**Kick-off: 1.5 kW AC servo motor with holding brake and 17-bit encoder**

Our customer is a motion-control brand. It sells drives and motors through its web shop to small machine builders and retrofitters, who need a motor that fits existing machines and holds a vertical axis when the power fails. We plan 10,000 a year.

**Performance**
- Three-phase 220 V drive, 10 A continuous, 30 A peak.
- 9.55 N m at 1500 rpm, continuous to IEC 60034-1 in 40 °C air; 28.65 N m peak; 3000 rpm top speed.
- Rotor inertia up to 15 kg cm².
- Shaft load 686 N radial, 35 mm ahead of the mounting face, with 343 N axial: 20,000 h at 1500 rpm.
- Brake: holds rated torque unpowered, releases on 24 V DC ±10 %, at most 1° of play when shut.
- Encoder: absolute within a turn; RS-485 and 5 V. It counts turns on the drive's 3.6 V battery.

**Fit**
- Flange 130 mm square, spigot 110 h7 x 5, four 9 mm holes on a 145 mm circle.
- Shaft 22 h6, ending 57 mm from the mounting face, 6 x 6 x 40 key, M6 end thread.
- M8 mounting screws go in from the motor's side with a straight key.
- At most 230 mm behind the mounting face. Only the connectors may leave the flange's outline, up to 125 mm from the shaft axis.
- At most 10 kg.
- The brand's cables end in round plugs: shell size 28 for power and brake, 20 for the encoder.

**Life in the field**
- IP65, plugged or as delivered.
- It travels by parcel: a 0.8 m drop in its carton must not harm it.
- Returns go to service partners. They must renew the shaft's sealing with the motor closed, and the encoder without disturbing brake or winding.

We machine, wind, assemble and test in house. Our regular suppliers cover sheet metal, forgings, castings, plastics, rubber, extrusions, stampings, powder metal, springs, heat treatment, coatings and electronics.

**Design reasoning**

**Torque inside 130 mm and 230 mm**

The rating is consistent: 9.55 N m at 157 rad/s is 1.5 kW. The mounting screws shape the body first. They stand 72.5 mm from the axis, and an M8 head needs 6.5 mm of radius. So the body is a cross with a waist of 129 mm, which leaves 1.5 mm beside each head along its whole length. A round stator of 122 mm fits inside.

I compare an induction motor with a permanent-magnet one. A rotor 76 mm across and 60 mm long must carry 2 x 9.55 / (π x 0.076² x 0.06) = 17.5 kPa of shear at its surface. Surface magnets manage that in a closed motor. An induction rotor of this size carries about 8 kPa continuously, so it would be some 130 mm long, and the motor would pass 230 mm. Magnets it is.

From the mounting face the stations are: front shield to 12, housing to 124, rear shield to 134, brake cover to 168, encoder cover to 204 mm. The brake sits behind the rear bearing, close to the lead exit, and the encoder comes last, where service can reach it.

**Turns caught between current and voltage**

I take twelve slots and ten poles, with one coil on each tooth, because the coil ends stay short. The stator is 120 one-piece sheets of 0.5 mm M400-50A, needle-wound through 3.2 mm slot mouths. Stator and rotor together need 2.4 million sheets a year, so both are stamped in progressive dies from strip with bonding varnish.

Each coil has 30 turns of 1.2 mm wire. I estimate 1.024 N m/A hot and 70.3 V per 1000 rpm cold. Rated torque then takes 9.55 / 1.024 = 9.33 A. Peak torque sets the number of turns. In proportion it would take 28.0 A, but with the iron saturating I estimate 29.4 A of the drive's 30. With 29 turns it would take 29.4 x 30/29 = 30.4 A and miss the limit. At 3000 rpm the 30 turns already give 211 V of the available 220, and one more would make it 218. I accept a thin margin on both sides. The thirtieth turn lies in the top layer, and about 4 mm stays free between neighbouring coils for the needle.

Copper loss at rated torque is 1.5 x 9.33² x 0.66 Ω x 1.46 (hot) = 126 W. The coils therefore lie tight on 0.25 mm aramid liners. The liners run 3 mm past the stack at each end, over moulded PPS insulators, for creepage.

The rotor carries 20 arc magnets, glued and wrapped. Ten 12 mm windows in its sheets take out about 3.2 kg cm². With them the rotor comes to about 12.6 kg cm²; solid sheets would bring it to 15.8 and miss the limit.

**Holding the stator and carrying the shaft**

A cast housing would need draft: 1.5° over 112 mm is 2.9 mm a side, all to be bored away. An extrusion in 6063 has none, and it brings cooling flutes and screw ports along. It is sawn, bored and shrunk over the stator at 160 °C with 0.2 mm of interference. Aluminium outgrows steel by 0.0014 mm/K at this diameter, so 0.06 mm remains at 120 °C. I estimate that this holds 300 N m, ten times the peak torque. The bore's H7 tolerance can take 0.04 mm of that and leave 100 N m, so the stack must not come out undersize.

The shields, covers and connector block have ribs, pockets and bosses, and at 10,000 a year they are die-cast in A380, with seats and registers machined.

The front bearing must slide over the 28 mm seal track, so its bore is 30 mm: a 6206. Bearing centres are 101 mm apart and the load acts 51 mm ahead of the front one, so that bearing carries 686 x 152/101 = 1,030 N. With 343 N of thrust and the 90 N of the rear bearing's wave washer the equivalent load is about 1.4 kN. Against a rating of 19.5 kN that gives some 30,000 h at 1500 rpm. The rear bearing, a 6204, carries 346 N.

The front bearing is locked both ways, by shoulders and circlips, and its outer ring is bonded. A dropped carton should therefore not drive the rotor along. The rear one floats against a wave washer.

The shaft is C45. At the inner end of the output keyway I take an 18.5 mm round as what remains. Bending there is 686 x 20 / 622 = 22 MPa, and torsion about 23 MPa at peak torque. Tripled for the keyway's notch, they combine to 137 MPa, against some 250 MPa that C45 endures. Stiffness and standard seats size this shaft, not strength.

**A brake that holds without power**

Six springs push 113 N each (19.5 N/mm x 5.8 mm). On one friction face of 34.5 mm mean radius, at a friction of 0.28, they would hold 6.5 N m, which is too little. Two faces hold 678 x 0.28 x 2 x 0.0345 = 13.1 N m. So a phenolic disc slides on a toothed hub between armature and plate.

The coil must beat 680 N across a 0.2 mm gap. I estimate 920 N with the coil hot and at 21.6 V, and release up to a gap of 0.28 mm. That leaves only 0.08 mm for wear: this brake holds and must not be used for stopping. But the power can also fail while a vertical axis moves, and then the brake has to stop the load. Repeated emergency stops from 3000 rpm with a full vertical load must therefore show that it still holds 9.55 N m afterwards, and the coil must release across the gap that their wear leaves; a wider one may cost heat or length. Three ground sleeves set the gap, together with the thickness of armature and disc.

Play comes from 0.07 mm on each spline flank (0.5°) and 0.15 mm at the sleeves (0.2°). Moulded teeth would not keep to that, so the disc's are broached. At 9.55 N m the hub's key sees 80 MPa, without counting the press fit.

**Reading the angle next to brake dust**

An optical disc would sit beside a dry brake. A magnet in a carrier on the shaft's end and an angle chip tolerate dust, and a 0.25 mm labyrinth in the encoder's seat keeps most of it out. The seat's screws are unevenly spaced, so seat and board fit one way only. I expect about 95 °C at the board, so its chips must be 125 °C parts. They aren't in the model yet. A JST PH plug and socket would be 10 K short, with their rating of 85 °C. I take a Molex PicoBlade pair, which is rated to 105 °C.

**Leads, seals and bought parts**

A ring board joins the coils in star. Three 1.5 mm² phase leads and two brake leads pass a silicone bush in a housing slot and rise through the connector block to the size 28 receptacle. The earth lead has its own screw on a bare milled pad, and the block's bare feet stand on the same pad. The size 20 receptacle sits on the encoder cover. Both carry tethered rubber caps for the parcel.

O-rings seal the registers, gaskets the connectors, and a two-lip seal the shaft. Bearings, seals, magnets, receptacles, circlips, keys and screws are bought.

**Assembly and service**

The stator is wound, varnished and shrunk in. The rotor is built on its shaft and balanced with the brake hub on. The brake is set and tested on the bench and screwed to the rear shield. The front shield goes onto the rotor, and a fixture guides the rotor into the stator. Rear shield, brake cover, encoder and connectors follow.

In service a hook draws the guard ring from the front and the shaft seal follows, with the motor closed. Four screws free the encoder cover, and slack in its wires lets it lift far enough to unplug. A new encoder board needs calibrating again.

**Check against the brief**

- Volume: every shaping process suits 10,000 a year.
- Rated torque: I estimate 9.33 A of the 10 A. That margin is thin, so the current is to be tested, with the winding temperature (estimated at 138 °C) to IEC 60034-1.
- Peak torque: 29.4 A of the 30 A when fully hot, not shown. That is only 2% inside the limit on an estimate, so a field calculation must confirm the saturation, and the peak is to be tested on a hot motor.
- 3000 rpm: 211 V of 220, so little torque remains there. To be tested under load.
- Inertia: about 12.6 kg cm² of the 15 allowed, met by calculation.
- Shaft load: 30,000 h of bearing fatigue life for the 20,000 h asked, met by calculation. Grease life is to be worked out at the bearing's temperature and tested.
- Brake: 13.1 N m against 9.55, and 0.7° of play against 1°, met by calculation. Release at 21.6 V hot is to be tested.
- Power failure while a vertical axis moves: missed, until emergency stops show what torque and what gap they leave.
- Encoder: wired for its supplies and interface, but still without its chips, which must be added. Its plug is good for 105 °C against an estimated 95 °C, so the board's temperature is to be measured; 17-bit accuracy and turn counting to be tested.
- Mounting sizes and screw access: drawn to the brief's sizes, with 1.5 mm beside each M8 head, met.
- Length 204 of 230 mm, connector height 110.6 of 125 mm from the axis with its cap on, the rest inside the flange's outline: met.
- Mass: estimated at 8.7 of 10 kg, to be weighed.
- Cable plugs: open. The shells are drawn 29.5 and 21 mm across, but inch-based sizes 28 and 20 have threads of 44.5 and 31.8 mm. The brand must name its series and pin layout, and the receptacles must match.
- IP65 and the carton drop: to be tested.
- Service access: met.

There is no winding temperature sensor, so the drive must protect the motor from its current alone.

The model that follows still lacks three things, and they hold up the release: a brake proven for power failures in motion, the encoder's chips, and receptacles matched to the brand's plugs.

design.py (build123d, millimetres) builds the pieces and their assembly, and ends with product, the parts list, where each made piece names the folder of its shop programs. Part 1 of 2:

FILE: design.py
"""AC servo motor, 130 flange, 1.5 kW, 220 V, with a holding brake and a 17-bit magnetic encoder."""
import math

from build123d import *


# The motor's own frame: z runs from the flange face to the rear, y points up. Sizes named _Z are stations along z.

# Mounting face: spigot 110 h7, four holes of 9 on 145, shaft 22 h6 with a DIN 6885 key
FLANGE, FLANGE_T, FLANGE_R = 130, 12, 14
MOUNT_PCD, MOUNT_HOLE = 145, 9
SPIGOT_D, SPIGOT_H, SPIGOT_FIT = 110, 5, 0.02
RECESS_D, RECESS_Z, HUB_D = 98.5, -4, 53
RIBS, RIB_W, POCKET_Z, POCKET_R, RIB_R = 6, 5, 2, 1.5, 0.6
TIE_PCD, TIE_ANGLE, TIE_POCKET_W, TIE_POCKET_R, TIE_SEAT_Z, TIE_L = 138, 32.5, 13, 1.2, 6, 20
RING_D, RING_BORE = 43, 30
RING_L, RING_LIP, RING_HOLLOW, RING_FIT = 2.5, 1.5, 37, 0.05  # a hook gets behind its lip to draw it
OUT_D, OUT_L, OUT_FIT, OUT_CHAMFER = 22, 57, 0.01, 0.8
OUT_KEY, OUT_KEY_L, OUT_KEY_Z, OUT_KEYWAY = 6, 40, -35, 3.5
END_THREAD, END_THREAD_L, END_SINK = 6, 22, 8

# Stations of the body, 204 long with the brake
HOUSING_Z, REAR_Z, BRAKE_COVER_Z, COVER_Z, LENGTH = FLANGE_T, 124, 134, 168, 204
HOUSING_L, REAR_T, BRAKE_COVER_L, COVER_L = REAR_Z - HOUSING_Z, BRAKE_COVER_Z - REAR_Z, COVER_Z - BRAKE_COVER_Z, LENGTH - COVER_Z

# Rules of the castings and mouldings
DRAFT, CORE_DRAFT, MOULD_DRAFT, CAST_R, WEB, LEAD_IN = 1.5, 3, 0.6, 1.2, 4, 0.5
CLEAR = {3: 3.4, 4: 4.5, 5: 5.5}  # clearance holes
PITCH = {3: 0.5, 4: 0.7, 5: 0.8, 6: 1}

# The body's section: a cross whose notches clear the mounting bolts
ARM_W, WAIST_D, ARM_R, PORT_D, PORT_THREAD_L = 86, 129, 2, 4.2, 16
CORE_RIM, CORE_R, CORE_FLOOR = 2.5, 1, 4.5  # pockets that core the shields' thick corners
FRONT_CORES, REAR_CORES = (10, (28, 41.5)), (15, (29.5, 31.5))  # from the middle of a side: where they start and end
INNER_SLOT, OUTER_SLOT, OUTER_SLOT_W, ROUND_CORE_ANGLE = (39, 45), (-65, 65), 3, -36
BRAKE_COVER_DRAFT, CORNER_CORE_D, COVER_BOSS_H, SEAT_BOSS_H = 1, 7, 7, 2
REAR_SEAT, REAR_POCKET_R, REAR_SCREW_L, END_SCREW_L = 4.5, 5.5, 16, 55
END_SHIFT = 1.5  # one end screw stands off the pattern, so that rear shield and brake cover go on one way only
FLUTES, FLUTE_W = [(23.5, 4), (29.5, 6.5)], 3  # cooling flutes: offset from the middle, depth
STATOR_D, FRONT_BORE = 122, 120
SHRINK_FIT = 0.2  # the housing goes on at 160 C; at 120 C in service 0.06 is left, which holds some 300 N m
PIN_D, PIN_L, PIN_Z, PIN_PLAY, NOTCH_H, NOTCH_R = 5, 10, 90, 0.2, 2, 0.4  # a dowel in the housing runs in a notch of the stator and clocks it as it goes in

# Registers H7/f7 between the sections, each with an O-ring
REGISTER_L, REGISTER_WALL, REGISTER_FIT = 5, 3, 0.04
CORD, GROOVE_W, GROOVE_DEPTH, ORING_STRETCH = 1.5, 2, 1.2, 0.02  # each O-ring is stretched onto its groove's floor

# Bearings, seal and circlips
FRONT_BEARING, FRONT_BEARING_Z = (30, 62, 16), 8  # 6206
REAR_BEARING, REAR_BEARING_Z, BEARING_RING = (20, 47, 14), 110, 46.5  # 6204
FRONT_BOSS_D, FRONT_BOSS_Z, THROAT_D, RELIEF_D, RELIEF = 71, 30, 40.5, 53, 1
GLUE_GROOVE = 0.3  # the front outer ring is bonded in its seat; the rear one slides, and an O-ring keeps it from creeping
REAR_BOSS_D, REAR_BOSS_Z, REAR_THROAT_D = 54, 108, 35  # the throat passes over the brake's hub
INNER_RIB_W, INNER_RIB_H, REAR_RIB_H = 3, 7, 6  # the rear shield's ribs and bosses stay clear of the phase leads
SEAL_D, SEAL_OD, SEAL_W, SEAL_Z = 28, 42, 6, RECESS_Z + RING_L  # two lips, the sprung one toward the driven machine
SEAL_LEAD_D, SEAL_LEAD_ANGLE = 25.5, 25  # the shaft's lead-in, DIN 3760
WAVE_OD, WAVE_ID, WAVE_T, WAVE_H = 46.6, 39.2, 0.6, 2.2
BORE_CLIP = dict(groove=65, t=2, slot=2.15, lug=7.3, b=5.5, hole=2.5, gap=8.1)  # DIN 472, 62 x 2
FRONT_CLIP = dict(groove=28.6, t=1.5, slot=1.6, lug=5, b=3.5, hole=2, wide=4, gap=4.2)  # DIN 471, 30 x 1.5
HUB_CLIP = dict(groove=16.2, t=1, slot=1.1, lug=3.8, b=2.3, hole=1.7, wide=3.4, gap=3.4)  # DIN 471, 17 x 1
BALLS, BEARING_FIT, PRESS_FIT, LIGHT_FIT, SLIP_FIT = 9, 0.01, 0.05, 0.02, 0.03

# Stator: 12 slots, 10 poles, 30 turns a tooth, in star: 1.024 N m/A at the shaft when hot; 70.3 V per 1000 rpm and 0.66 ohm between lines when cold
SHEET_T, SHEETS, STACK_Z = 0.5, 120, 34
STACK_L = SHEETS * SHEET_T
STACK_END_Z = STACK_Z + STACK_L
SLOTS, STATOR_BORE, TOOTH_W, SHOE_X, YOKE_X, SLOT_MOUTH, SLOT_R = 12, 78, 11, 41, 53.5, 3.2, 0.75
HALF_SLOT = 180 / SLOTS
# The liners lap the end insulators all round, and the wedges lap the liners along the shoes: 3 of creepage from any turn to the iron
LINER_T, CUFF, WEDGE_T = 0.25, 3, 0.3
LINER_L = STACK_L + 2 * CUFF
INSULATOR_D, INSULATOR_WALL, INSULATOR_H = 116, 1.8, 14.5
LIP_W, LIP_H, LEAD_NOTCH = 17, 12, 2
STACK_PEG_D, STACK_PEG_PCD, STACK_PEG_L, STACK_PEG_PLAY = 3, 112, 3, 0.15
STACK_SLOT_L = 4  # one peg stands in a hole, the other in a radial slot that takes up the moulding's shrinkage
# The coils are wound tight on the liners, from wedge to yoke: their 126 W at the rated torque leave them about 30 K over the iron
WIRE_D, WIRE_PITCH, LAYER_PITCH, LAYERS = 1.2, 1.3, 1.13, (9, 8, 8, 5)  # leaves the winding needle a lane as wide as the slot's mouth
COIL_R, OUTER_TURN_X, END_TURN_H = TOOTH_W / 2 + LINER_T, YOKE_X - LINER_T - WIRE_PITCH / 2, CUFF - LINER_T
RING_BOARD_D, RING_BOARD_BORE, BOARD_T, TAIL_HOLE = 119, 72, 1.6, 1.4
START_X, JOG_R, JOG_H, TAIL_H = 56, 2, CUFF + 1, INSULATOR_H + BOARD_T + 1
RING_BOARD_Z = STACK_END_Z + INSULATOR_H
PHASE_PAD_Y, PHASE_X, PHASE_HOLE, PHASE_BEND_R = 39.5, (-6.5, 0, 6.5), 1.9, 8.5

# Rotor: 12.6 kg cm2 with the brake's hub and disc
POLES, CORE_D, CORE_BORE, WINDOW_D, WINDOW_PCD = 10, 69, 32, 12, 49
PIP_W, PIP_H, TONGUE_W, TONGUE_H, TONGUE_FIT = 2.6, 1, 5, 2, 0.1
MAGNET_T, MAGNET_ARC, MAGNET_ROWS, GLUE_GAP, WRAP_T = 3.5, 31, 2, 0.03, 0.2
BALANCE_D, BALANCE_T, BALANCE_FIT = 75, 3, 0.08  # the rings go on warm, and stay tight on the hot rotor
BALANCE_BORE = CORE_BORE + PRESS_FIT - BALANCE_FIT
STEP_Z, SEAT_Z, COLLAR_D, CORE_END_Z, NECK_D, FREE_D = -5, 4.8, 36, 99, 26, 19.5
HUB_SEAT_D, HUB_FIT, SHAFT_END_Z, TIP_PILOT_D, TIP_PILOT_L, TIP_THREAD_L = 17, 0.03, 166, 8, 3, 10

# Brake: six springs of 113 N on two faces of 34.5 mean radius hold 13 N m at a friction of 0.28 and 16 at 0.35; the coil, hot and at 21.6 V, opens it across a gap of up to 0.28
BRAKE_Z, BRAKE_D, BRAKE_BORE, BRAKE_L, BRAKE_PILOT_H, BRAKE_PLAY = 130, 96, 38, 19, 3, 0.15
BRAKE_PCD, BRAKE_ANGLE, BRAKE_SCREW_L, BRAKE_THREAD_L = 85, 45, 25, 10
COIL_ID, COIL_OD, COIL_DEPTH, BOBBIN_WALL, BOBBIN_L, BOBBIN_PLAY = 52, 74, 14, 0.9, 13.5, 0.2
BOBBIN_R, BOBBIN_EDGE_R, GATE_FLAT = 0.6, 1.8, 0.8  # the flanges' roots inside and outside; the gate's vestige stands on a flat, clear of the groove's wall
BRAKE_LEAD_Y, BRAKE_LEAD_HOLE, LEAD_SLEEVE = 32, 5.8, (6, 4, 10)
SPRINGS, SPRING_D, SPRING_WIRE, SPRING_COILS, SPRING_FREE, SPRING_HOLE, SPRING_DEPTH = 6, 8, 1.4, 7, 22, 8.5, 16
AIR_GAP, ARMATURE_T, DISC_T, PLATE_T, PLATE_BORE = 0.2, 4.8, 4, 2.8, 52
SLEEVE_D, SLEEVE_PLAY, SLEEVE_SEAT, SLEEVE_SINK, HEAD_NOTCH, PLATE_SCREW_L = 7, 0.15, 7.1, 1.5, 8, 20
SLEEVE_L = SLEEVE_SINK + AIR_GAP + ARMATURE_T + DISC_T
BRAKE_FACE_Z = BRAKE_Z + BRAKE_L
PLATE_Z = BRAKE_FACE_Z - SLEEVE_SINK + SLEEVE_L
DISC_D, LINING_BORE, DISC_WEB = 76, 62, 3
# The hub is pressed on; the shut brake has 0.5 degrees of backlash in its splines, and 0.2 more at the sleeves
SPLINES, SPLINE_ROOT, SPLINE_TIP, SPLINE_W, SPLINE_PLAY, SPLINE_ROOM, SPLINE_LEAD = 18, 28, 33, (3, 1.8), 0.07, 0.2, 1.3
BRAKE_HUB_Z, BRAKE_HUB_L, HUB_KEY, HUB_KEY_L, HUB_KEYWAY, HUB_KEY_ROOM, HUB_CLIP_PLAY = 148, 13.9, 5, 12, 3, 2.3, 0.1
BOSS_D = 9

# Encoder
CARRIER_D, CARRIER_L, CARRIER_FLATS, TARGET_D, TARGET_T, TARGET_PLAY = 14, 12.3, 12, 6, 3, 0.05
SEAT_D, SEAT_H, SEAT_WALL, SEAT_PILOT_D, SEAT_PILOT_L, SEAT_FIT, SEAT_POST_D, SEAT_RIB_W = 56, 12.5, 2, 28, 3, 0.08, 8, 5
MAZE_GAP, MAZE_END_GAP, MAZE_L, MAZE_WALL = 0.25, 0.7, 4, 1.6  # the seat closes round shaft and carrier in a stepped labyrinth, against the brake's dust
BOARD_PEG_D, BOARD_PEG_PCD, BOARD_PEG_L, BOARD_PEG_PLAY, PEG_RIB_W = 2, 48, 2.5, 0.05, 2.8  # the tight pilot and two pegs centre the chip within 0.15
ENCODER_D, ENCODER_PCD, ENCODER_HOLE, ENCODER_SCREW_L = 54, 44, 3.2, 20
ENCODER_ANGLES = (30, 150, 280)  # uneven, so that seat and board go on one way only
ENCODER_Z = COVER_Z + SEAT_H
SOCKET_Y, SOCKET_SIZE, SOCKET_WAYS, SOCKET_PITCH = 13, (12.2, 5.5, 3.4), 6, 1.25  # Molex PicoBlade, good to 105 C
PLUG_SIZE, PLUG_DEPTH = (9.2, 5.2, 2.4), 4
COVER_D, COVER_BORE, COVER_WALL, COVER_EDGE_R = 80, 74, 3, 4
COVER_FLANGE, COVER_HOLES, COVER_SCREW_L, COVER_THREAD_L = 85, 75, 10, 7
PAD_W, PAD_Y, SIGNAL_Z, SIGNAL_THREAD_L = 32, 43, 187.5, 5.5
LOOP_R, LOOP_Y = 3.6, (20, -12)  # the wires' slack: the cover lifts far enough to reach the plug

# Connector block, receptacles and caps
BLOCK_W, BLOCK_H, BLOCK_WALL, BLOCK_R, BLOCK_BOSS_D = 39.5, 22, 2.5, 2.5, 7
BLOCK_DRAFT, BLOCK_CORE_DRAFT = 1, 2.2
BLOCK_Z = 102
GASKET_T, GASKET_GAP = 1, 0.8
STOP_W, FEET_W, GASKET_WINDOW = 1.25, 31, 33  # rings and feet bridge the gap: the screws clamp metal to metal
EARTH_PAD_W, EARTH_PAD_R, EARTH_PAD_DEPTH = 33.5, 3, 0.3  # milled and left bare, inside the gasket: the earth lug and the block's bare feet stand on it
EARTH_PAD_Y, FEET_H = FLANGE / 2 - EARTH_PAD_DEPTH, GASKET_GAP + EARTH_PAD_DEPTH
CRUSH_WASHER = (6, 3.2, 0.5)
SPRING_WASHER_OD, SPRING_WASHER_S, SPRING_WASHER_B = 7.6, 0.9, 1.5  # DIN 127 B, M4
WINDOW_W, WINDOW_L, WINDOW_Z = 20, 6, 113.5  # the leads' way through the housing
BUSH_GRIP, BUSH_L, BUSH_RIM, PHASE_LEAD_D, BRAKE_LEAD_D, SIGNAL_LEAD_D = 0.3, 4, 1, 2.8, 1.5, 1
BRAKE_X = (PHASE_X[0] / 2, PHASE_X[2] / 2)  # the brake's leads pass the bush between the phases
EARTH_X, EARTH_Z, LUG_T, LUG_REACH, LUG_H = 9, 99, 0.8, 7.5, 7
POWER = dict(flange=37, t=3.5, holes=29, shell=29.5, high=20.5, insert=22, hole=25, cap=34, cap_h=13, tab=26, loop=25, screw=32)
SIGNAL = dict(flange=30, t=2.5, holes=23, shell=21, high=16, insert=14, hole=17, cap=25, cap_h=10, tab=19, loop=20, screw=8)
TAIL_L, CUP_L, CUP_WALL, BRIDGE_W, LID_T, CAP_GRIP, STRAP_W, TAB_W = 2, 4, 0.4, 2, 1.5, 0.4, 6, 9
NECK_W, NECK_DEPTH = 2, 0.8
POWER_PIN_D, POWER_PIN_PCD, SMALL_PIN_D, BRAKE_PIN_XY, SIGNAL_PIN_PCD = 2.5, 13, 1, (5.5, -6.5), 8
BLOCK_Y = FLANGE / 2 + GASKET_GAP
POWER_Y, SIGNAL_Y = BLOCK_Y + BLOCK_H + GASKET_GAP, PAD_Y + GASKET_GAP

BASE = (Align.CENTER, Align.CENTER, Align.MIN)
HANG = (Align.CENTER, Align.CENTER, Align.MAX)


def lean(height, draft):
    """How far a drafted wall leans over its height."""
    return height * math.tan(math.radians(draft))


def polar(radius, angle):
    return radius * math.cos(math.radians(angle)), radius * math.sin(math.radians(angle))


def ring_of(pcd, count, start=0):
    return [polar(pcd / 2, start + 360 / count * k) for k in range(count)]


def square_of(pitch):
    return [(x * pitch / 2, y * pitch / 2) for x, y in ((1, 1), (-1, 1), (-1, -1), (1, -1))]


MOUNT_HOLES = ring_of(MOUNT_PCD, 4, 45)
TIE_HOLES = ring_of(TIE_PCD, 4, TIE_ANGLE)
END_HOLES = [(x + END_SHIFT * (k == 0), y) for k, (x, y) in enumerate(ring_of(TIE_PCD, 4, -TIE_ANGLE))]
SLEEVE_HOLES, BRAKE_HOLES = ring_of(BRAKE_PCD, 3, BRAKE_ANGLE), ring_of(BRAKE_PCD, 3, BRAKE_ANGLE + 60)
SPRING_HOLES = ring_of(BRAKE_PCD, SPRINGS, BRAKE_ANGLE + 30)
ENCODER_HOLES = [polar(ENCODER_PCD / 2, angle) for angle in ENCODER_ANGLES]
STACK_PEGS, BOARD_PEGS = ring_of(STACK_PEG_PCD, 2), ring_of(BOARD_PEG_PCD, 2)


def on_top(y, z):
    """A face that looks up, at that height and station; its own y points to the front."""
    return Plane((0, y, z), x_dir=(1, 0, 0), z_dir=(0, 1, 0))


def outline(points, plane=Plane.XY):
    """A polygon; a third number rounds that corner."""
    with BuildSketch() as sketch:
        with BuildLine():
            Polyline(*[p[:2] for p in points], close=True)
        make_face()
        for x, y, radius in (p for p in points if len(p) == 3):
            fillet(sketch.vertices().sort_by_distance((x, y, 0))[0], radius)
    return plane * sketch.sketch


def section(points):
    """Half a section of (radius, z) points, to revolve about z."""
    return outline(points, Plane.XZ)


def tube(outside, bore, start, end, edge=0):
    """The section of a plain ring, with chamfers of that size."""
    r, big = bore / 2, outside / 2
    if not edge:
        return section([(r, start), (big, start), (big, end), (r, end)])
    return section([(r, start + edge), (r + edge, start), (big - edge, start), (big, start + edge), (big, end - edge), (big - edge, end), (r + edge, end), (r, end - edge)])


def register(bore, root, way):
    """The outside of a register from its root to its tip: land, O-ring groove, land, lead-in."""
    r, floor, land = (bore - REGISTER_FIT) / 2, bore / 2 - GROOVE_DEPTH, (REGISTER_L - GROOVE_W) / 2
    steps = [(r, 0), (r, land), (floor, land), (floor, land + GROOVE_W), (r, land + GROOVE_W), (r, REGISTER_L - LEAD_IN), (r - LEAD_IN, REGISTER_L)]
    return [(x, root + way * z) for x, z in steps]


def mouth(bore, face, way):
    """The lead-in that lets an O-ring into a bore, from the face inward."""
    return [(bore / 2 + LEAD_IN, face), (bore / 2, face + way * 2 * LEAD_IN)]


def tapped(d, depth):
    """A blind thread below z = 0, with three pitches of drilled hole and the drill's point under it."""
    core, drilled = (d - PITCH[d]) / 2, depth + 3 * PITCH[d]
    return revolve(section([(0, 0), (d / 2, 0), (d / 2, -depth), (core, -depth), (core, -drilled), (0, -drilled - lean(core, 20))]), Axis.Z, mode=Mode.PRIVATE)


def cross():
    with BuildSketch() as sketch:
        Rectangle(FLANGE, ARM_W)
        Rectangle(ARM_W, FLANGE)
        Circle(WAIST_D / 2)
        fillet(sketch.vertices(), ARM_R)
    return sketch.sketch


def fluted():
    with BuildSketch() as sketch:
        add(cross())
        for offset, depth in FLUTES:
            with PolarLocations(FLANGE / 2, 4):
                with Locations((0, offset), (0, -offset)):
                    SlotOverall(2 * depth, FLUTE_W, mode=Mode.SUBTRACT)
    return sketch.sketch


def extrusion(bore):
    """The section that the housing is sawn from."""
    with BuildSketch() as sketch:
        add(fluted())
        Circle(bore / 2, mode=Mode.SUBTRACT)
        with Locations(*TIE_HOLES, *END_HOLES):
            Circle(PORT_D / 2, mode=Mode.SUBTRACT)
    return sketch.sketch


def corner_cores(z, bore, start, reaches):
    """The pockets that core a shield outside its register: on each side one toward the tie screw and one away from it, as far as they reach."""
    with BuildSketch() as side:
        for way, reach in zip((1, -1), reaches):
            with Locations((FLANGE / 2 - CORE_RIM, way * (start + reach) / 2)):
                Rectangle(FLANGE / 2, reach - start, align=(Align.MAX, Align.CENTER))
        Circle(bore / 2 + 1, mode=Mode.SUBTRACT)
        fillet(side.vertices(), CORE_R)
    with BuildSketch(Plane.XY.offset(z)) as sketch:
        with PolarLocations(0, 4):
            add(side.sketch)
    return sketch.sketch


def flange_cores():
    """The corner pockets, and a curved slot on either side of each mounting hole's boss."""
    with BuildSketch(Plane.XY.offset(FLANGE_T)) as sketch:
        with PolarLocations(0, 4):
            SlotArc(Edge.make_circle(WAIST_D / 2 - 1.5, Plane.XY, *INNER_SLOT), WEB)
        with PolarLocations(MOUNT_PCD / 2, 4, 45):
            SlotArc(Edge.make_circle(MOUNT_HOLE + 0.5, Plane.XY, *OUTER_SLOT), OUTER_SLOT_W)
    return sketch.sketch + corner_cores(FLANGE_T, FRONT_BORE, *FRONT_CORES)


def rear_cores():
    """The corner pockets, and a round core inside each end screw's hole."""
    with BuildSketch(Plane.XY.offset(REAR_T)) as sketch:
        with Locations(*ring_of(WAIST_D - 1, 4, ROUND_CORE_ANGLE)):
            Circle(WEB / 2)
    return sketch.sketch + corner_cores(REAR_T, STATOR_D, *REAR_CORES)


def spokes(inner, outer, count, start, z):
    """The roots of a ring of inner ribs."""
    with BuildSketch(Plane.XY.offset(z)) as sketch:
        with PolarLocations((inner + outer) / 2, count, start):
            Rectangle(outer - inner, INNER_RIB_W + 1)
    return sketch.sketch


def seal_bore():
    """From the front: the seal ring's seat, the seal's lead-in, its seat and its shoulder."""
    ring, seal, back = RING_D / 2, SEAL_OD / 2, SEAL_Z + SEAL_W
    return [(ring + 0.3, RECESS_Z), (ring, RECESS_Z + 0.3), (ring, SEAL_Z), (seal, SEAL_Z + 2 * LEAD_IN), (seal, back), (THROAT_D / 2, back)]


def front_bore():
    """From the throat: the relief for the inner ring, the bearing's shoulder, its seat and the lead-in."""
    seat = (FRONT_BEARING[1] + LIGHT_FIT) / 2
    return [(THROAT_D / 2, FRONT_BEARING_Z - RELIEF), (RELIEF_D / 2, FRONT_BEARING_Z - RELIEF), (RELIEF_D / 2, FRONT_BEARING_Z), (seat, FRONT_BEARING_Z),
            (seat, FRONT_BOSS_Z - LEAD_IN), (seat + LEAD_IN, FRONT_BOSS_Z)]


def front_grooves():
    """The glue's and the circlip's groove in the bearing's seat: diameter, start, end."""
    middle, clip_z = FRONT_BEARING_Z + FRONT_BEARING[2] / 2, FRONT_BEARING_Z + FRONT_BEARING[2]
    return [(FRONT_BEARING[1] + 2 * GLUE_GROOVE, middle - GROOVE_W / 2, middle + GROOVE_W / 2), (BORE_CLIP["groove"], clip_z, clip_z + BORE_CLIP["slot"])]


def rib_pocket():
    """One of the six pockets between the ribs, at its mouth."""
    with BuildSketch(Plane.XY.offset(RECESS_Z)) as sketch:
        Circle(RECESS_D / 2 - RIB_R - 0.1)
        Circle(HUB_D / 2, mode=Mode.SUBTRACT)
        with PolarLocations(RECESS_D / 4, RIBS, 90):
            Rectangle(RECESS_D / 2, RIB_W, mode=Mode.SUBTRACT)
        fillet(sketch.vertices(), POCKET_R + 0.5)
    return sketch.sketch.faces().sort_by(Axis.X)[-1]


def make_front_shield():
    spigot, room, floor = (SPIGOT_D - SPIGOT_FIT) / 2, FRONT_BORE / 2 - REGISTER_WALL, POCKET_Z + WEB
    tip, boss = FLANGE_T + REGISTER_L, FRONT_BOSS_D / 2
    with BuildPart() as pocket:
        extrude(rib_pocket(), POCKET_Z - RECESS_Z, dir=(0, 0, 1), taper=CORE_DRAFT)
        fillet(pocket.edges().group_by(Axis.Z)[-1], 1)
    with BuildPart() as shield:
        with BuildSketch(Plane.XY.offset(FLANGE_T)):
            RectangleRounded(FLANGE, FLANGE, FLANGE_R)
        extrude(amount=-FLANGE_T, taper=DRAFT)
        revolve(section([(0, RECESS_Z), (RECESS_D / 2, RECESS_Z), (RECESS_D / 2 + 0.3, -SPIGOT_H), (spigot - LEAD_IN, -SPIGOT_H), (spigot, LEAD_IN - SPIGOT_H), (spigot, 0), (0, 0)]), Axis.Z)
        # register and bearing boss, with the room for the coil ends between them
        revolve(section([(0, FLANGE_T), *register(FRONT_BORE, FLANGE_T, 1), (boss, tip), (boss, FRONT_BOSS_Z), (0, FRONT_BOSS_Z)]), Axis.Z)
        revolve(section([(boss, FRONT_BOSS_Z), (boss + lean(FRONT_BOSS_Z - floor, CORE_DRAFT), floor, 2), (room - lean(tip - floor, CORE_DRAFT), floor, 2), (room, tip), (room, FRONT_BOSS_Z)]), Axis.Z, mode=Mode.SUBTRACT)
        revolve(section([(0, floor), (boss + lean(FRONT_BOSS_Z - floor, CORE_DRAFT), floor), (boss, FRONT_BOSS_Z), (0, FRONT_BOSS_Z)]), Axis.Z)
        extrude(spokes(boss - 1, room + 1, RIBS, 90, floor), INNER_RIB_H, taper=CORE_DRAFT)
        revolve(section([(0, RECESS_Z), *seal_bore(), *front_bore(), (0, FRONT_BOSS_Z)]), Axis.Z, mode=Mode.SUBTRACT)
        for d, start, end in front_grooves():
            revolve(tube(d, THROAT_D, start, end), Axis.Z, mode=Mode.SUBTRACT)
        with PolarLocations(0, RIBS):
            add(pocket.part, mode=Mode.SUBTRACT)
        fillet(shield.edges(Select.LAST).filter_by_position(Axis.Z, RECESS_Z - 0.01, RECESS_Z + 0.01), RIB_R)  # the blends along ribs and hub
        # the tie screws' pockets open to the edge
        with BuildSketch():
            with PolarLocations(0, 4):
                with Locations((TIE_HOLES[0][0] + TIE_POCKET_W / 2, TIE_HOLES[0][1])):
                    SlotCenterToCenter(TIE_POCKET_W, TIE_POCKET_W)
        extrude(amount=TIE_SEAT_Z, taper=CORE_DRAFT, mode=Mode.SUBTRACT)
        mouths = shield.edges(Select.LAST).filter_by(Axis.Z, tolerance=2 * CORE_DRAFT).sort_by(lambda edge: max(abs(edge.center().X), abs(edge.center().Y)))
        fillet(mouths[-2 * len(TIE_HOLES):], TIE_POCKET_R)
        extrude(flange_cores(), CORE_FLOOR - FLANGE_T, taper=CORE_DRAFT, mode=Mode.SUBTRACT)
        with Locations(*TIE_HOLES):
            Hole(CLEAR[5] / 2)
        with Locations(Rot(X=180)):
            with Locations(*MOUNT_HOLES):
                CounterSinkHole(MOUNT_HOLE / 2, MOUNT_HOLE / 2 + LEAD_IN, FLANGE_T, 90)
    return shield.part


def seal_ring_outside():
    r = (RING_D + RING_FIT) / 2
    return [(r - 0.2, 0), (r, 0.2), (r, RING_L - 0.4), (r - 0.3, RING_L)]


def seal_ring_inside():
    return [(RING_HOLLOW / 2 + 0.3, RING_L), (RING_HOLLOW / 2, RING_L - 0.3), (RING_HOLLOW / 2, RING_LIP), (RING_BORE / 2, RING_LIP), (RING_BORE / 2, 0)]


def make_seal_ring():
    """The guard over the shaft seal's open side; it is pressed in until it lies on the seal's rim."""
    with BuildPart() as ring:
        revolve(section(seal_ring_outside() + seal_ring_inside()), Axis.Z)
    return ring.part


def housing_bore():
    """From the front: the register's bore, the shoulder that stops the stator, and the stator's seat."""
    shoulder = STACK_Z - HOUSING_Z
    return [*mouth(FRONT_BORE, 0, 1), (FRONT_BORE / 2, shoulder), (STATOR_D / 2, shoulder), *mouth(STATOR_D, HOUSING_L, -1)[::-1]]


def make_housing():
    with BuildPart() as housing:
        extrude(extrusion(FRONT_BORE), HOUSING_L)
        revolve(section([(0, 0), *housing_bore(), (0, HOUSING_L)]), Axis.Z, mode=Mode.SUBTRACT)
        with BuildSketch(on_top(FLANGE / 2, BLOCK_Z - HOUSING_Z)):
            RectangleRounded(EARTH_PAD_W, EARTH_PAD_W, EARTH_PAD_R)
        extrude(amount=-EARTH_PAD_DEPTH, mode=Mode.SUBTRACT)
        with BuildSketch(on_top(FLANGE / 2, WINDOW_Z - HOUSING_Z)):
            SlotOverall(WINDOW_W, WINDOW_L)
        extrude(amount=-10, mode=Mode.SUBTRACT)
        with Locations(on_top(FLANGE / 2, BLOCK_Z - HOUSING_Z)):
            with Locations(*square_of(POWER["holes"])):
                Hole(3 / 2, 10)
            with Locations((EARTH_X, BLOCK_Z - EARTH_Z)):
                Hole(4 / 2, 10)
            with Locations((0, BLOCK_Z - PIN_Z)):
                Hole((PIN_D - LIGHT_FIT) / 2, 10)
        with Locations(*TIE_HOLES, *[(x, y, HOUSING_L) for x, y in TIE_HOLES + END_HOLES]):
            Hole(5 / 2, PORT_THREAD_L)
    return housing.part


def rear_bore():
    """The seat in which the bearing slides, the wave washer's shoulder and the throat, from the front."""
    seat, start, shoulder = (REAR_BEARING[1] + LIGHT_FIT) / 2, REAR_BOSS_Z - REAR_Z, REAR_BEARING_Z + REAR_BEARING[2] + WAVE_H - REAR_Z
    return [(seat + LEAD_IN, start), (seat, start + LEAD_IN), (seat, shoulder), (REAR_THROAT_D / 2, shoulder), (REAR_THROAT_D / 2, BRAKE_Z - REAR_Z)]


def rear_groove():
    """The groove for the O-ring round the rear bearing: diameter, start, end."""
    middle = REAR_BEARING_Z + REAR_BEARING[2] / 2 - REAR_Z
    return REAR_BEARING[1] + 2 * GROOVE_DEPTH + 0.1, middle - GROOVE_W / 2, middle + GROOVE_W / 2


def brake_seat():
    """The face and the pilot that take the brake body, from the throat outward."""
    face = BRAKE_Z - REAR_Z
    return [(REAR_THROAT_D / 2, face), (BRAKE_D / 2, face), (BRAKE_D / 2, face + BRAKE_PILOT_H - LEAD_IN), (BRAKE_D / 2 + LEAD_IN, face + BRAKE_PILOT_H)]


def make_rear_shield():
    room, boss, back = STATOR_D / 2 - REGISTER_WALL, REAR_BOSS_D / 2, BRAKE_Z - REAR_Z
    floor, start, pilot = back - WEB, REAR_BOSS_Z - REAR_Z, BRAKE_D / 2 + INNER_RIB_W
    groove, *groove_ends = rear_groove()
    with BuildPart() as shield:
        extrude(cross(), REAR_T, taper=DRAFT)
        Hole(room + 1)
        revolve(section([*rear_bore()[:-1], *brake_seat(), (pilot, back + BRAKE_PILOT_H), (pilot + 0.3, back, CAST_R), (room - 0.5, back, CAST_R), (room, REAR_T + REGISTER_L),
                         *register(STATOR_D, REAR_T, 1)[::-1], *register(STATOR_D, 0, -1), (room, -REGISTER_L), (room - 0.5, floor, 2),
                         (boss + lean(floor - start, CORE_DRAFT), floor, 2), (boss, start)]), Axis.Z)
        revolve(tube(groove, REAR_THROAT_D, *groove_ends), Axis.Z, mode=Mode.SUBTRACT)
        extrude(spokes(boss - 1, room + 1, RIBS, BRAKE_ANGLE, floor), -REAR_RIB_H, taper=CORE_DRAFT)
        with BuildSketch(Plane.XY.offset(floor)):
            with Locations(*BRAKE_HOLES):
                Circle(BOSS_D / 2 + 0.5)
        extrude(amount=-REAR_RIB_H, taper=CORE_DRAFT)
        with BuildSketch(Plane.XY.offset(REAR_T)):
            with PolarLocations(0, 4):
                with Locations((TIE_HOLES[0][0] + REAR_POCKET_R, TIE_HOLES[0][1] + REAR_POCKET_R)):
                    RectangleRounded(4 * REAR_POCKET_R, 4 * REAR_POCKET_R, REAR_POCKET_R)  # sinks its own screws' heads
        extrude(amount=REAR_SEAT - REAR_T, taper=CORE_DRAFT, mode=Mode.SUBTRACT)
        extrude(rear_cores(), CORE_FLOOR - REAR_T, taper=CORE_DRAFT, mode=Mode.SUBTRACT)
        with Locations(*TIE_HOLES, *END_HOLES):
            Hole(CLEAR[5] / 2)
        with Locations(*BRAKE_HOLES):
            Hole(4 / 2)
        with Locations((0, BRAKE_LEAD_Y)):
            Hole(BRAKE_LEAD_HOLE / 2)
    return shield.part


def socket_for(bore):
    """The bore that takes a register and its O-ring, from its mouth."""
    return [*mouth(bore, 0, 1), (bore / 2, REGISTER_L + 1), (bore / 2 - 0.5, REGISTER_L + 1)]


def make_brake_cover():
    back, inner, hole, socket = BRAKE_COVER_L, COVER_BORE / 2 - REGISTER_WALL, SEAT_PILOT_D / 2, socket_for(STATOR_D)
    roof, thread = back - WEB, tapped(4, COVER_THREAD_L)
    with BuildPart() as room:
        revolve(section([(0, 0), *socket, (socket[-1][0] - lean(roof - REGISTER_L, DRAFT), roof, 2), (0, roof)]), Axis.Z)
        # bosses for the screws of the encoder's cover and seat
        with BuildSketch(Plane.XY.offset(roof)):
            with PolarLocations(COVER_HOLES / math.sqrt(2) + BOSS_D / 2, 4, 45):
                SlotCenterToCenter(BOSS_D, BOSS_D)
        extrude(amount=-COVER_BOSS_H, taper=CORE_DRAFT, mode=Mode.SUBTRACT)
        with BuildSketch(Plane.XY.offset(roof)):
            with Locations(*ENCODER_HOLES):
                Circle(SEAT_POST_D / 2 + 0.5)
        extrude(amount=-SEAT_BOSS_H, taper=CORE_DRAFT, mode=Mode.SUBTRACT)
    with BuildPart() as cover:
        extrude(fluted(), back, taper=BRAKE_COVER_DRAFT)
        revolve(section([(inner - 0.5, back), (inner, back + REGISTER_L), *register(COVER_BORE, back, 1)[::-1]]), Axis.Z)
        add(room.part, mode=Mode.SUBTRACT)
        with BuildSketch():
            with Locations(*TIE_HOLES):
                Circle(CORNER_CORE_D / 2)
        extrude(amount=roof, taper=DRAFT, mode=Mode.SUBTRACT)  # cores the corners that have no screw
        with Locations(Plane.XY.offset(back)):
            CounterSinkHole(hole, hole + LEAD_IN, WEB + 1, 90)
            with Locations(*END_HOLES):
                Hole(CLEAR[5] / 2)
            with Locations(*ENCODER_HOLES):
                Hole(3 / 2)
            with Locations(*square_of(COVER_HOLES)):
                add(thread, mode=Mode.SUBTRACT)
    return cover.part


def make_encoder_cover():
    r, roof, pad, socket, thread = COVER_D / 2, COVER_L - COVER_WALL, PAD_W / 2, socket_for(COVER_BORE), tapped(3, SIGNAL_THREAD_L)
    with BuildPart() as cover:
        with BuildSketch():
            RectangleRounded(COVER_FLANGE, COVER_FLANGE, (COVER_FLANGE - COVER_HOLES) / 2)
        extrude(amount=COVER_L + 1, taper=DRAFT)
        revolve(section([(0, 0), (COVER_D, 0), (COVER_D, WEB), (r, WEB, CAST_R), (r - lean(COVER_L - WEB, DRAFT), COVER_L, COVER_EDGE_R), (0, COVER_L)]), Axis.Z, mode=Mode.INTERSECT)
        # the receptacle's pad: drafted flanks, a milled top
        foot = pad + lean(COVER_L, DRAFT)
        extrude(outline([(-foot, 0), (foot, 0), (pad, COVER_L), (-pad, COVER_L)], Plane.XZ.offset(-PAD_Y)), PAD_W / 2, dir=(0, -1, 0))
        revolve(section([(0, 0), *socket, (socket[-1][0] - lean(roof - REGISTER_L, 2), roof, 2), (0, roof)]), Axis.Z, mode=Mode.SUBTRACT)
        with Locations(*square_of(COVER_HOLES)):
            Hole(CLEAR[4] / 2)
        with Locations(on_top(PAD_Y, SIGNAL_Z - COVER_Z)):
            Cylinder(SIGNAL["hole"] / 2 + STOP_W, GASKET_GAP, align=BASE)  # the ring that the receptacle stands on
            Cylinder(SIGNAL["hole"] / 2, PAD_W, mode=Mode.SUBTRACT)
            with Locations(*square_of(SIGNAL["holes"])):
                add(thread, mode=Mode.SUBTRACT)  # blind, so that no water passes the screws
    return cover.part


def block_room(z):
    """The inside of the connector block at that height, between the four screw bosses."""
    inset = lean(z, BLOCK_CORE_DRAFT)
    half, boss = BLOCK_W / 2 - BLOCK_WALL - inset, BLOCK_BOSS_D / 2 + inset
    with BuildSketch() as sketch:
        Rectangle(2 * half, 2 * half)
        with Locations(*square_of(POWER["holes"] + BLOCK_BOSS_D)):
            RectangleRounded(BLOCK_BOSS_D + 2 * boss, BLOCK_BOSS_D + 2 * boss, boss, mode=Mode.SUBTRACT)
        fillet([v for v in sketch.vertices() if max(abs(v.X), abs(v.Y)) > half - 0.1], CAST_R)
    return Pos(Z=z) * sketch.sketch


def block_feet():
    """What the block stands on inside its gasket: a part of each screw boss."""
    return Rectangle(FEET_W, FEET_W, mode=Mode.PRIVATE) - block_room(0)


def make_connector_block():
    feet, high = block_feet(), BLOCK_H + GASKET_GAP
    with BuildPart() as block:
        with BuildSketch():
            RectangleRounded(BLOCK_W, BLOCK_W, BLOCK_R)
        extrude(amount=BLOCK_H, taper=BLOCK_DRAFT)
        loft([block_room(0), block_room(BLOCK_H - BLOCK_WALL)], ruled=True, mode=Mode.SUBTRACT)
        extrude(feet, FEET_H, dir=(0, 0, -1))
        with Locations((0, 0, BLOCK_H)):
            Cylinder(POWER["hole"] / 2 + STOP_W, GASKET_GAP, align=BASE)  # the ring that the receptacle stands on
        Cone(POWER["hole"] / 2 + lean(high, CORE_DRAFT), POWER["hole"] / 2, high, align=BASE, mode=Mode.SUBTRACT)
        with Locations(*square_of(POWER["holes"])):
            Hole(CLEAR[3] / 2)
    return block.part


def make_block_gasket():
    with BuildPart() as gasket:
        with BuildSketch():
            RectangleRounded(BLOCK_W, BLOCK_W, BLOCK_R)
            RectangleRounded(GASKET_WINDOW, GASKET_WINDOW, BLOCK_R - 1, mode=Mode.SUBTRACT)
        extrude(amount=GASKET_T)
    return gasket.part


def make_lead_bush():
    with BuildPart() as bush:
        with BuildSketch():
            SlotOverall(WINDOW_W + 2 * BUSH_RIM, WINDOW_L + 2 * BUSH_RIM)
        extrude(amount=BUSH_RIM)
        with BuildSketch():
            SlotOverall(WINDOW_W + BUSH_GRIP, WINDOW_L + BUSH_GRIP)
        extrude(amount=-BUSH_L, taper=MOULD_DRAFT)
        for d, ways in ((PHASE_LEAD_D, PHASE_X), (BRAKE_LEAD_D, BRAKE_X)):
            with Locations(*[(x, 0) for x in ways]):
                Hole(d / 2)
    return bush.part


def slot_wall():
    """The walls of a slot that lies along x, from one side of its mouth round the back to the other."""
    a = math.radians(HALF_SLOT)
    tip = (SHOE_X * math.sin(a) - SLOT_MOUTH / 2) / math.cos(a)
    half = [Vector(x, y).rotate(Axis.Z, -HALF_SLOT) for x, y in ((SHOE_X, tip), (SHOE_X, TOOTH_W / 2), (YOKE_X, TOOTH_W / 2))]
    return [(p.X, p.Y) for p in half] + [(YOKE_X / math.cos(a), 0)] + [(p.X, -p.Y) for p in half[::-1]]


def slot_outline():
    """A slot with its mouth, as it is punched."""
    wall = slot_wall()
    return [(STATOR_BORE / 2 - 2, -SLOT_MOUTH / 2), wall[0], *[(*p, SLOT_R) for p in wall[1:-1]], wall[-1], (STATOR_BORE / 2 - 2, SLOT_MOUTH / 2)]


def notch_outline():
    """The notch that clocks the stack on its fixture and takes the stator's pin, as it is punched."""
    return [(x * (PIN_D + PIN_PLAY) / 2, STATOR_D / 2 + y * NOTCH_H, NOTCH_R) for x, y in square_of(2)]


def make_stator_sheet():
    slot, notch = outline(slot_outline()), outline(notch_outline())
    with BuildPart() as sheet:
        with BuildSketch():
            Circle((STATOR_D + SHRINK_FIT) / 2)
            Circle(STATOR_BORE / 2, mode=Mode.SUBTRACT)
            with PolarLocations(0, SLOTS, HALF_SLOT):
                add(slot, mode=Mode.SUBTRACT)
            add(notch, mode=Mode.SUBTRACT)
            with Locations(STACK_PEGS[0]):
                Circle(STACK_PEG_D / 2, mode=Mode.SUBTRACT)
            with Locations(STACK_PEGS[1]):
                SlotOverall(STACK_SLOT_L, STACK_PEG_D, mode=Mode.SUBTRACT)
        extrude(amount=SHEET_T)
    return sheet.part


def make_slot_liner():
    with BuildPart() as liner:
        with BuildSketch():
            with BuildLine():
                FilletPolyline(*slot_wall(), radius=SLOT_R)
                offset(amount=LINER_T, side=Side.LEFT)
            make_face()
        extrude(amount=LINER_L, dir=(0, 0, 1))
    return liner.part


def make_slot_wedge():
    """A creased strip across the slot's mouth, between the coils and the liner's lips."""
    faces = [[Vector(x, TOOTH_W / 2 + SLOT_R).rotate(Axis.Z, -HALF_SLOT), Vector(x / math.cos(math.radians(HALF_SLOT)), 0)] for x in (SHOE_X + LINER_T, SHOE_X + LINER_T + WEDGE_T)]
    under, over = [[(edge.X, edge.Y), (crease.X, 0), (edge.X, -edge.Y)] for edge, crease in faces]
    with BuildPart() as wedge:
        extrude(outline(under + over[::-1]), LINER_L, dir=(0, 0, 1))
    return wedge.part


def saddle_hollow():
    """The core under the saddle of the first tooth."""
    half = TOOTH_W / 2 - INSULATOR_WALL
    with BuildPart() as hollow:
        with BuildSketch():
            with Locations(((SHOE_X + YOKE_X) / 2, 0)):
                Rectangle(YOKE_X - SHOE_X, 2 * half)
        extrude(amount=CUFF + half, taper=2)
        fillet(hollow.edges().group_by(Axis.Z)[-1].filter_by(Axis.X), half - 0.5)
    return hollow.part


def make_end_insulator():
    """It carries tooth, shoe and yoke on past the stack, as far as the liners reach, and then rounds each tooth off."""
    middle, span, hollow = (SHOE_X + YOKE_X) / 2, YOKE_X - SHOE_X, saddle_hollow()
    peg, notch_y = (STACK_PEG_D - STACK_PEG_PLAY) / 2, TOOTH_W / 2 + LEAD_NOTCH / 2 + 0.2
    with BuildPart() as tooth:
        with Locations((middle, 0, CUFF)):
            Cylinder(TOOTH_W / 2, span + 1, rotation=(0, 90, 0))  # the saddle that the turns bend over
        split(bisect_by=Plane.XY.offset(CUFF))
        with Locations((middle, 0)):
            Box(span + 1, TOOTH_W, CUFF, align=BASE)
        with BuildSketch():
            with Locations((SHOE_X - INSULATOR_WALL / 2, 0)):
                Rectangle(INSULATOR_WALL, LIP_W)
        extrude(amount=LIP_H, taper=MOULD_DRAFT)
        add(hollow, mode=Mode.SUBTRACT)
    with BuildPart() as insulator:
        with BuildSketch():
            RegularPolygon(YOKE_X + INSULATOR_WALL, SLOTS, major_radius=False, rotation=HALF_SLOT)
        extrude(amount=INSULATOR_H, taper=MOULD_DRAFT)
        Cone(INSULATOR_D / 2, INSULATOR_D / 2 - lean(INSULATOR_WALL, MOULD_DRAFT), INSULATOR_WALL, align=BASE)
        with BuildSketch(Plane.XY.offset(INSULATOR_H)):
            RegularPolygon(YOKE_X + lean(INSULATOR_H, MOULD_DRAFT), SLOTS, major_radius=False, rotation=HALF_SLOT)
        extrude(amount=-INSULATOR_H, taper=MOULD_DRAFT, mode=Mode.SUBTRACT)
        # a notch beside each tooth lets the start of its coil out, above the liner's end
        with BuildSketch(Plane.XY.offset(INSULATOR_H)):
            with PolarLocations(YOKE_X, SLOTS):
                with Locations((0.5, notch_y)):
                    Rectangle(3 * INSULATOR_WALL, LEAD_NOTCH)
        extrude(amount=JOG_H - WIRE_PITCH / 2 - INSULATOR_H, taper=MOULD_DRAFT, mode=Mode.SUBTRACT)
        with PolarLocations(0, SLOTS):
            add(tooth.part)
        with Locations(*STACK_PEGS):
            Cylinder(peg, STACK_PEG_L, align=HANG)
        chamfer(insulator.edges().group_by(Axis.Z)[0], LEAD_IN)
    return insulator.part


def coil_crest(layers):
    """How far so many layers reach from the tooth's middle; each lies in the grooves of the one below."""
    return COIL_R + WIRE_PITCH + (layers - 1) * LAYER_PITCH


def coil_section():
    """The winding beside its tooth: the outer turns lie as ridges, and the upper layers are shorter."""
    outer = OUTER_TURN_X + WIRE_PITCH / 2
    inner = outer - LAYERS[0] * WIRE_PITCH
    points = [(inner, COIL_R + 0.4), (inner + 0.4, COIL_R), (outer - 0.4, COIL_R), (outer, COIL_R + 0.4)]
    for k in range(LAYERS[0]):
        x, crest = OUTER_TURN_X - k * WIRE_PITCH, coil_crest(sum(turns > k for turns in LAYERS))
        points += [(x + WIRE_PITCH / 2, crest - 0.4), (x + 0.25, crest), (x - 0.25, crest), (x - WIRE_PITCH / 2, crest - 0.4)]
    return outline(list(dict.fromkeys((round(x, 3), round(y, 3)) for x, y in points)))


def coil_tails():
    """Where the start and the end of the coil on the first tooth stand."""
    return (START_X, COIL_R + WIRE_PITCH / 2), (OUTER_TURN_X - 0.1, 0.4 - coil_crest(len(LAYERS)))


def make_coil():
    side, (start, end) = coil_section(), coil_tails()
    with BuildPart() as coil:
        for turn, z, way in ((0, STACK_L + END_TURN_H, -1), (180, -END_TURN_H, 1)):
            place = Pos(Z=z) * Rot(X=turn)
            extrude(place * side, STACK_L + 2 * END_TURN_H, dir=(0, 0, way))
            revolve(place * side, Axis((0, 0, z), (1, 0, 0)), 180)
        with BuildLine() as lead_in:
            FilletPolyline((OUTER_TURN_X - 1, start[1], STACK_L + JOG_H), (*start, STACK_L + JOG_H), (*start, STACK_L + TAIL_H), radius=JOG_R)
        with BuildSketch(Plane(lead_in.line @ 0, z_dir=lead_in.line % 0)):
            Circle(WIRE_D / 2)
        sweep(path=lead_in.line)
        with Locations((*end, STACK_L + JOG_H)):
            Cylinder(WIRE_D / 2, TAIL_H - JOG_H, align=BASE)
    return coil.part


def make_ring_board():
    with BuildPart() as board:
        with BuildSketch():
            Circle(RING_BOARD_D / 2)
            Circle(RING_BOARD_BORE / 2, mode=Mode.SUBTRACT)
            with PolarLocations(0, SLOTS):
                with Locations(*coil_tails()):
                    Circle(TAIL_HOLE / 2, mode=Mode.SUBTRACT)
            with Locations(*[(x, PHASE_PAD_Y) for x in PHASE_X]):
                Circle(PHASE_HOLE / 2, mode=Mode.SUBTRACT)
        extrude(amount=BOARD_T)
    return board.part


def shaft_steps():
    """Each step from the drive end: diameter, where it ends, and whether it is ground."""
    return [(OUT_D - OUT_FIT, STEP_Z, True), (SEAL_D, SEAT_Z, True), (FRONT_BEARING[0] + BEARING_FIT, FRONT_BEARING_Z + FRONT_BEARING[2], True),
            (COLLAR_D, STACK_Z - BALANCE_T, False), (CORE_BORE + PRESS_FIT, CORE_END_Z, True), (NECK_D, REAR_BEARING_Z, False),
            (REAR_BEARING[0] + BEARING_FIT, REAR_BEARING_Z + REAR_BEARING[2] + 1, True), (FREE_D, BRAKE_HUB_Z, False), (HUB_SEAT_D + HUB_FIT, SHAFT_END_Z, True)]


def shaft_outside(stock=0):
    """The shaft's outside with a lead-in on each step, and that much left on what is ground."""
    steps = [(d / 2 + stock * ground, end) for d, end, ground in shaft_steps()]
    points = [(steps[0][0] - OUT_CHAMFER - stock, -OUT_L), (steps[0][0], OUT_CHAMFER + stock - OUT_L)]
    for (r, z), (after, _), (_, _, before_ground), (_, _, after_ground) in zip(steps, steps[1:], shaft_steps(), shaft_steps()[1:]):
        if z == STEP_Z:
            points += [(r, z), (SEAL_LEAD_D / 2, z), (after, z + lean(after - SEAL_LEAD_D / 2, 90 - SEAL_LEAD_ANGLE))]
        elif after > r:
            edge = LEAD_IN + stock * after_ground
            points += [(r, z), (after - edge, z), (after, z + edge)]
        else:
            edge = min(LEAD_IN + stock * before_ground, r - after)
            points += [(r, z - edge), (r - edge, z), (after, z)][:3 if edge < r - after else 2]
    return points + [(steps[-1][0], SHAFT_END_Z - LEAD_IN - stock), (steps[-1][0] - LEAD_IN - stock, SHAFT_END_Z)]


FRONT_GROOVE_Z, HUB_GROOVE_Z = FRONT_BEARING_Z - FRONT_CLIP["slot"], BRAKE_HUB_Z + BRAKE_HUB_L + HUB_CLIP_PLAY
# Keyways, all on top, the output's and the hub's P9: width, length, station of the middle, height of the floor over the axis
KEYWAYS = [(OUT_KEY - LIGHT_FIT, OUT_KEY_L, OUT_KEY_Z, OUT_D / 2 - OUT_KEYWAY),
           (TONGUE_W, STACK_L + 16, STACK_Z + STACK_L / 2 + 5.5, CORE_BORE / 2 - TONGUE_H - 0.5),
           (HUB_KEY - LIGHT_FIT, HUB_KEY_L, (BRAKE_HUB_Z + HUB_GROOVE_Z) / 2, HUB_SEAT_D / 2 - HUB_KEYWAY)]

def make_shaft():
    front, rear = tapped(END_THREAD, END_THREAD_L), tapped(END_THREAD, TIP_PILOT_L + TIP_THREAD_L + 2)
    with BuildPart() as shaft:
        revolve(section([(0, -OUT_L), *shaft_outside(), (0, SHAFT_END_Z)]), Axis.Z)
        for clip, z in ((FRONT_CLIP, FRONT_GROOVE_Z), (HUB_CLIP, HUB_GROOVE_Z)):
            revolve(tube(COLLAR_D, clip["groove"], z, z + clip["slot"]), Axis.Z, mode=Mode.SUBTRACT)
        for width, length, z, floor in KEYWAYS:
            with BuildSketch(on_top(floor, z)):
                SlotOverall(length, width, rotation=90)
            extrude(amount=5, mode=Mode.SUBTRACT)
        with Locations(Plane((0, 0, -OUT_L), z_dir=(0, 0, -1))):
            add(front, mode=Mode.SUBTRACT)
            CounterSinkHole(END_THREAD / 2, END_SINK / 2, 2, 90)
        with Locations((0, 0, SHAFT_END_Z)):
            add(rear, mode=Mode.SUBTRACT)
            CounterSinkHole(TIP_PILOT_D / 2, TIP_PILOT_D / 2 + LEAD_IN, TIP_PILOT_L + LEAD_IN, 90)
    return shaft.part


def rotor_face():
    with BuildSketch() as sketch:
        Circle(CORE_D / 2)
        with PolarLocations(CORE_D / 2, POLES, 90 + 180 / POLES):
            RectangleRounded(2 * PIP_H, PIP_W, 0.3)  # pips that space the magnets
        with Locations(*ring_of(WINDOW_PCD, POLES, 90)):
            Circle(WINDOW_D / 2, mode=Mode.SUBTRACT)
        Circle(CORE_BORE / 2, mode=Mode.SUBTRACT)
        with Locations((0, CORE_BORE / 2)):
            RectangleRounded(TONGUE_W - TONGUE_FIT, 2 * TONGUE_H, 0.3)  # the tongue that drives the shaft
    return sketch.sketch


def make_rotor_sheet():
    with BuildPart() as sheet:
        extrude(rotor_face(), SHEET_T)
    return sheet.part


def make_balance_ring():
    with BuildPart() as ring:
        Cylinder(BALANCE_D / 2, BALANCE_T, align=BASE)
        revolve(section([(0, 0), (BALANCE_BORE / 2 + LEAD_IN, 0), (BALANCE_BORE / 2, LEAD_IN), (BALANCE_BORE / 2, BALANCE_T), (0, BALANCE_T)]), Axis.Z, mode=Mode.SUBTRACT)
    return ring.part


def make_rotor_magnet():
    with BuildPart() as magnet:
        revolve(Rot(Z=-MAGNET_ARC / 2) * tube(CORE_D + 2 * MAGNET_T, CORE_D + 2 * GLUE_GAP, 0, STACK_L / MAGNET_ROWS), Axis.Z, MAGNET_ARC)
    return magnet.part


def make_magnet_wrap():
    with BuildPart() as wrap:
        revolve(tube(CORE_D + 2 * (MAGNET_T + WRAP_T), CORE_D + 2 * MAGNET_T, 0, STACK_L), Axis.Z)
    return wrap.part


def make_brake_body():
    thread = tapped(4, BRAKE_THREAD_L)
    with BuildPart() as body:
        revolve(tube(BRAKE_D - BRAKE_PLAY, BRAKE_BORE, 0, BRAKE_L, LEAD_IN), Axis.Z)
        revolve(tube(COIL_OD, COIL_ID, BRAKE_L - COIL_DEPTH, BRAKE_L), Axis.Z, mode=Mode.SUBTRACT)
        with Locations(Plane.XY.offset(BRAKE_L)):
            with Locations(*SPRING_HOLES):
                Hole(SPRING_HOLE / 2, SPRING_DEPTH)
            with Locations(*SLEEVE_HOLES):
                add(thread, mode=Mode.SUBTRACT)
                Hole(SLEEVE_SEAT / 2, SLEEVE_SINK)
            with Locations(*BRAKE_HOLES):
                Hole(CLEAR[4] / 2)
            with Locations((0, BRAKE_LEAD_Y)):
                Hole(BRAKE_LEAD_HOLE / 2)
    return body.part


def bobbin_room():
    """The winding's section: the flanges open outward by their draft."""
    r, rim = COIL_ID / 2 + BOBBIN_PLAY + BOBBIN_WALL + 0.2, COIL_OD / 2 - BOBBIN_PLAY
    return [(rim, BOBBIN_WALL), (r, BOBBIN_WALL + 0.3, BOBBIN_R), (r, BOBBIN_L - BOBBIN_WALL - 0.3, BOBBIN_R), (rim, BOBBIN_L - BOBBIN_WALL)]


def make_brake_bobbin():
    bore, rim = COIL_ID / 2 + BOBBIN_PLAY / 2, COIL_OD / 2 - BOBBIN_PLAY
    with BuildPart() as bobbin:
        revolve(section([(bore, 0, BOBBIN_EDGE_R), (rim, 0), *bobbin_room(), (rim, BOBBIN_L), (bore + lean(BOBBIN_L, MOULD_DRAFT), BOBBIN_L, BOBBIN_EDGE_R)]), Axis.Z)
        with BuildSketch():
            with Locations((0, rim)):
                SlotOverall(2 * (rim - BRAKE_LEAD_Y + BRAKE_LEAD_HOLE / 2), BRAKE_LEAD_HOLE, rotation=90)  # lets the leads out
        extrude(amount=BOBBIN_L / 2, mode=Mode.SUBTRACT)
        with Locations((0, -rim)):
            Box(rim, 2 * GATE_FLAT, BOBBIN_L, align=BASE, mode=Mode.SUBTRACT)  # the flat that the gate is cut off along
    return bobbin.part


def make_brake_winding():
    with BuildPart() as winding:
        revolve(section(bobbin_room()), Axis.Z)
        Cylinder(COIL_OD / 2 - 1, BOBBIN_L, align=BASE, mode=Mode.INTERSECT)
    return winding.part


def notched_disc(bore, notches):
    """A brake plate with edge notches, given as (width, angle of the first of three)."""
    with BuildSketch() as sketch:
        Circle(BRAKE_D / 2)
        for width, angle in notches:
            with PolarLocations(BRAKE_PCD / 2 + width, 3, angle):
                SlotCenterToCenter(2 * width, width, mode=Mode.SUBTRACT)
        Circle(bore / 2, mode=Mode.SUBTRACT)
    return sketch.sketch


def make_armature():
    with BuildPart() as armature:
        extrude(notched_disc(BRAKE_BORE, [(SLEEVE_D + SLEEVE_PLAY, BRAKE_ANGLE), (HEAD_NOTCH, BRAKE_ANGLE + 60)]), ARMATURE_T)
    return armature.part


def make_brake_plate():
    with BuildPart() as plate:
        extrude(notched_disc(PLATE_BORE, [(HEAD_NOTCH, BRAKE_ANGLE + 60)]), PLATE_T)
        with Locations(*SLEEVE_HOLES):
            Hole(CLEAR[4] / 2)
    return plate.part


def make_brake_sleeve():
    with BuildPart() as sleeve:
        revolve(tube(SLEEVE_D, CLEAR[4], 0, SLEEVE_L), Axis.Z)
    return sleeve.part


def make_brake_spring():
    with BuildPart() as spring:
        revolve(tube(SPRING_D, SPRING_D - 2 * SPRING_WIRE, 0, SPRING_DEPTH + AIR_GAP), Axis.Z)
    return spring.part


def spline_corners(play=0, room=0):
    """The brake hub's toothed outline, with that play on each flank and that room at roots and tips."""
    half = lambda r: (SPLINE_W[0] + (SPLINE_W[1] - SPLINE_W[0]) * (2 * r - SPLINE_ROOT) / (SPLINE_TIP - SPLINE_ROOT)) / 2 + play
    root, tip = SPLINE_ROOT / 2 + room, SPLINE_TIP / 2 + room
    tooth = [(root, -half(root)), (tip, -half(tip)), (tip, half(tip)), (root, half(root))]
    return [tuple(Vector(p).rotate(Axis.Z, 360 / SPLINES * k))[:2] for k in range(SPLINES) for p in tooth]


def make_friction_disc():
    step, lining, rim = (DISC_T - DISC_WEB) / 2, LINING_BORE / 2, DISC_D / 2
    with BuildPart() as disc:
        revolve(section([(0, step), (lining - step, step), (lining, 0), (rim - 0.1, 0), (rim, DISC_T / 2), (rim - 0.1, DISC_T), (lining, DISC_T), (lining - step, DISC_T - step), (0, DISC_T - step)]), Axis.Z)
        extrude(outline(spline_corners(SPLINE_PLAY, SPLINE_ROOM)), DISC_T, dir=(0, 0, 1), mode=Mode.SUBTRACT)
    return disc.part


def hub_lead():
    """What is taken off the hub's rear end so that the disc finds its teeth: a cone that ends in a flat."""
    r, flat, z = SPLINE_ROOT / 2 - 0.2, SPLINE_TIP / 2 - 0.3, BRAKE_HUB_L - SPLINE_LEAD
    return section([(r, BRAKE_HUB_L), (flat, z), (SPLINE_TIP, z), (SPLINE_TIP, BRAKE_HUB_L)])


def make_brake_hub():
    with BuildPart() as hub:
        extrude(outline(spline_corners()), BRAKE_HUB_L, dir=(0, 0, 1))
        revolve(hub_lead(), Axis.Z, mode=Mode.SUBTRACT)
        with BuildSketch():
            Circle(HUB_SEAT_D / 2)
            Rectangle(HUB_SEAT_D / 2 + HUB_KEY_ROOM, HUB_KEY, align=(Align.MIN, Align.CENTER))  # keyway JS9, DIN 6885
        extrude(amount=BRAKE_HUB_L, mode=Mode.SUBTRACT)
        Cone(HUB_SEAT_D / 2 + LEAD_IN, HUB_SEAT_D / 2, LEAD_IN, align=BASE, mode=Mode.SUBTRACT)
    return hub.part
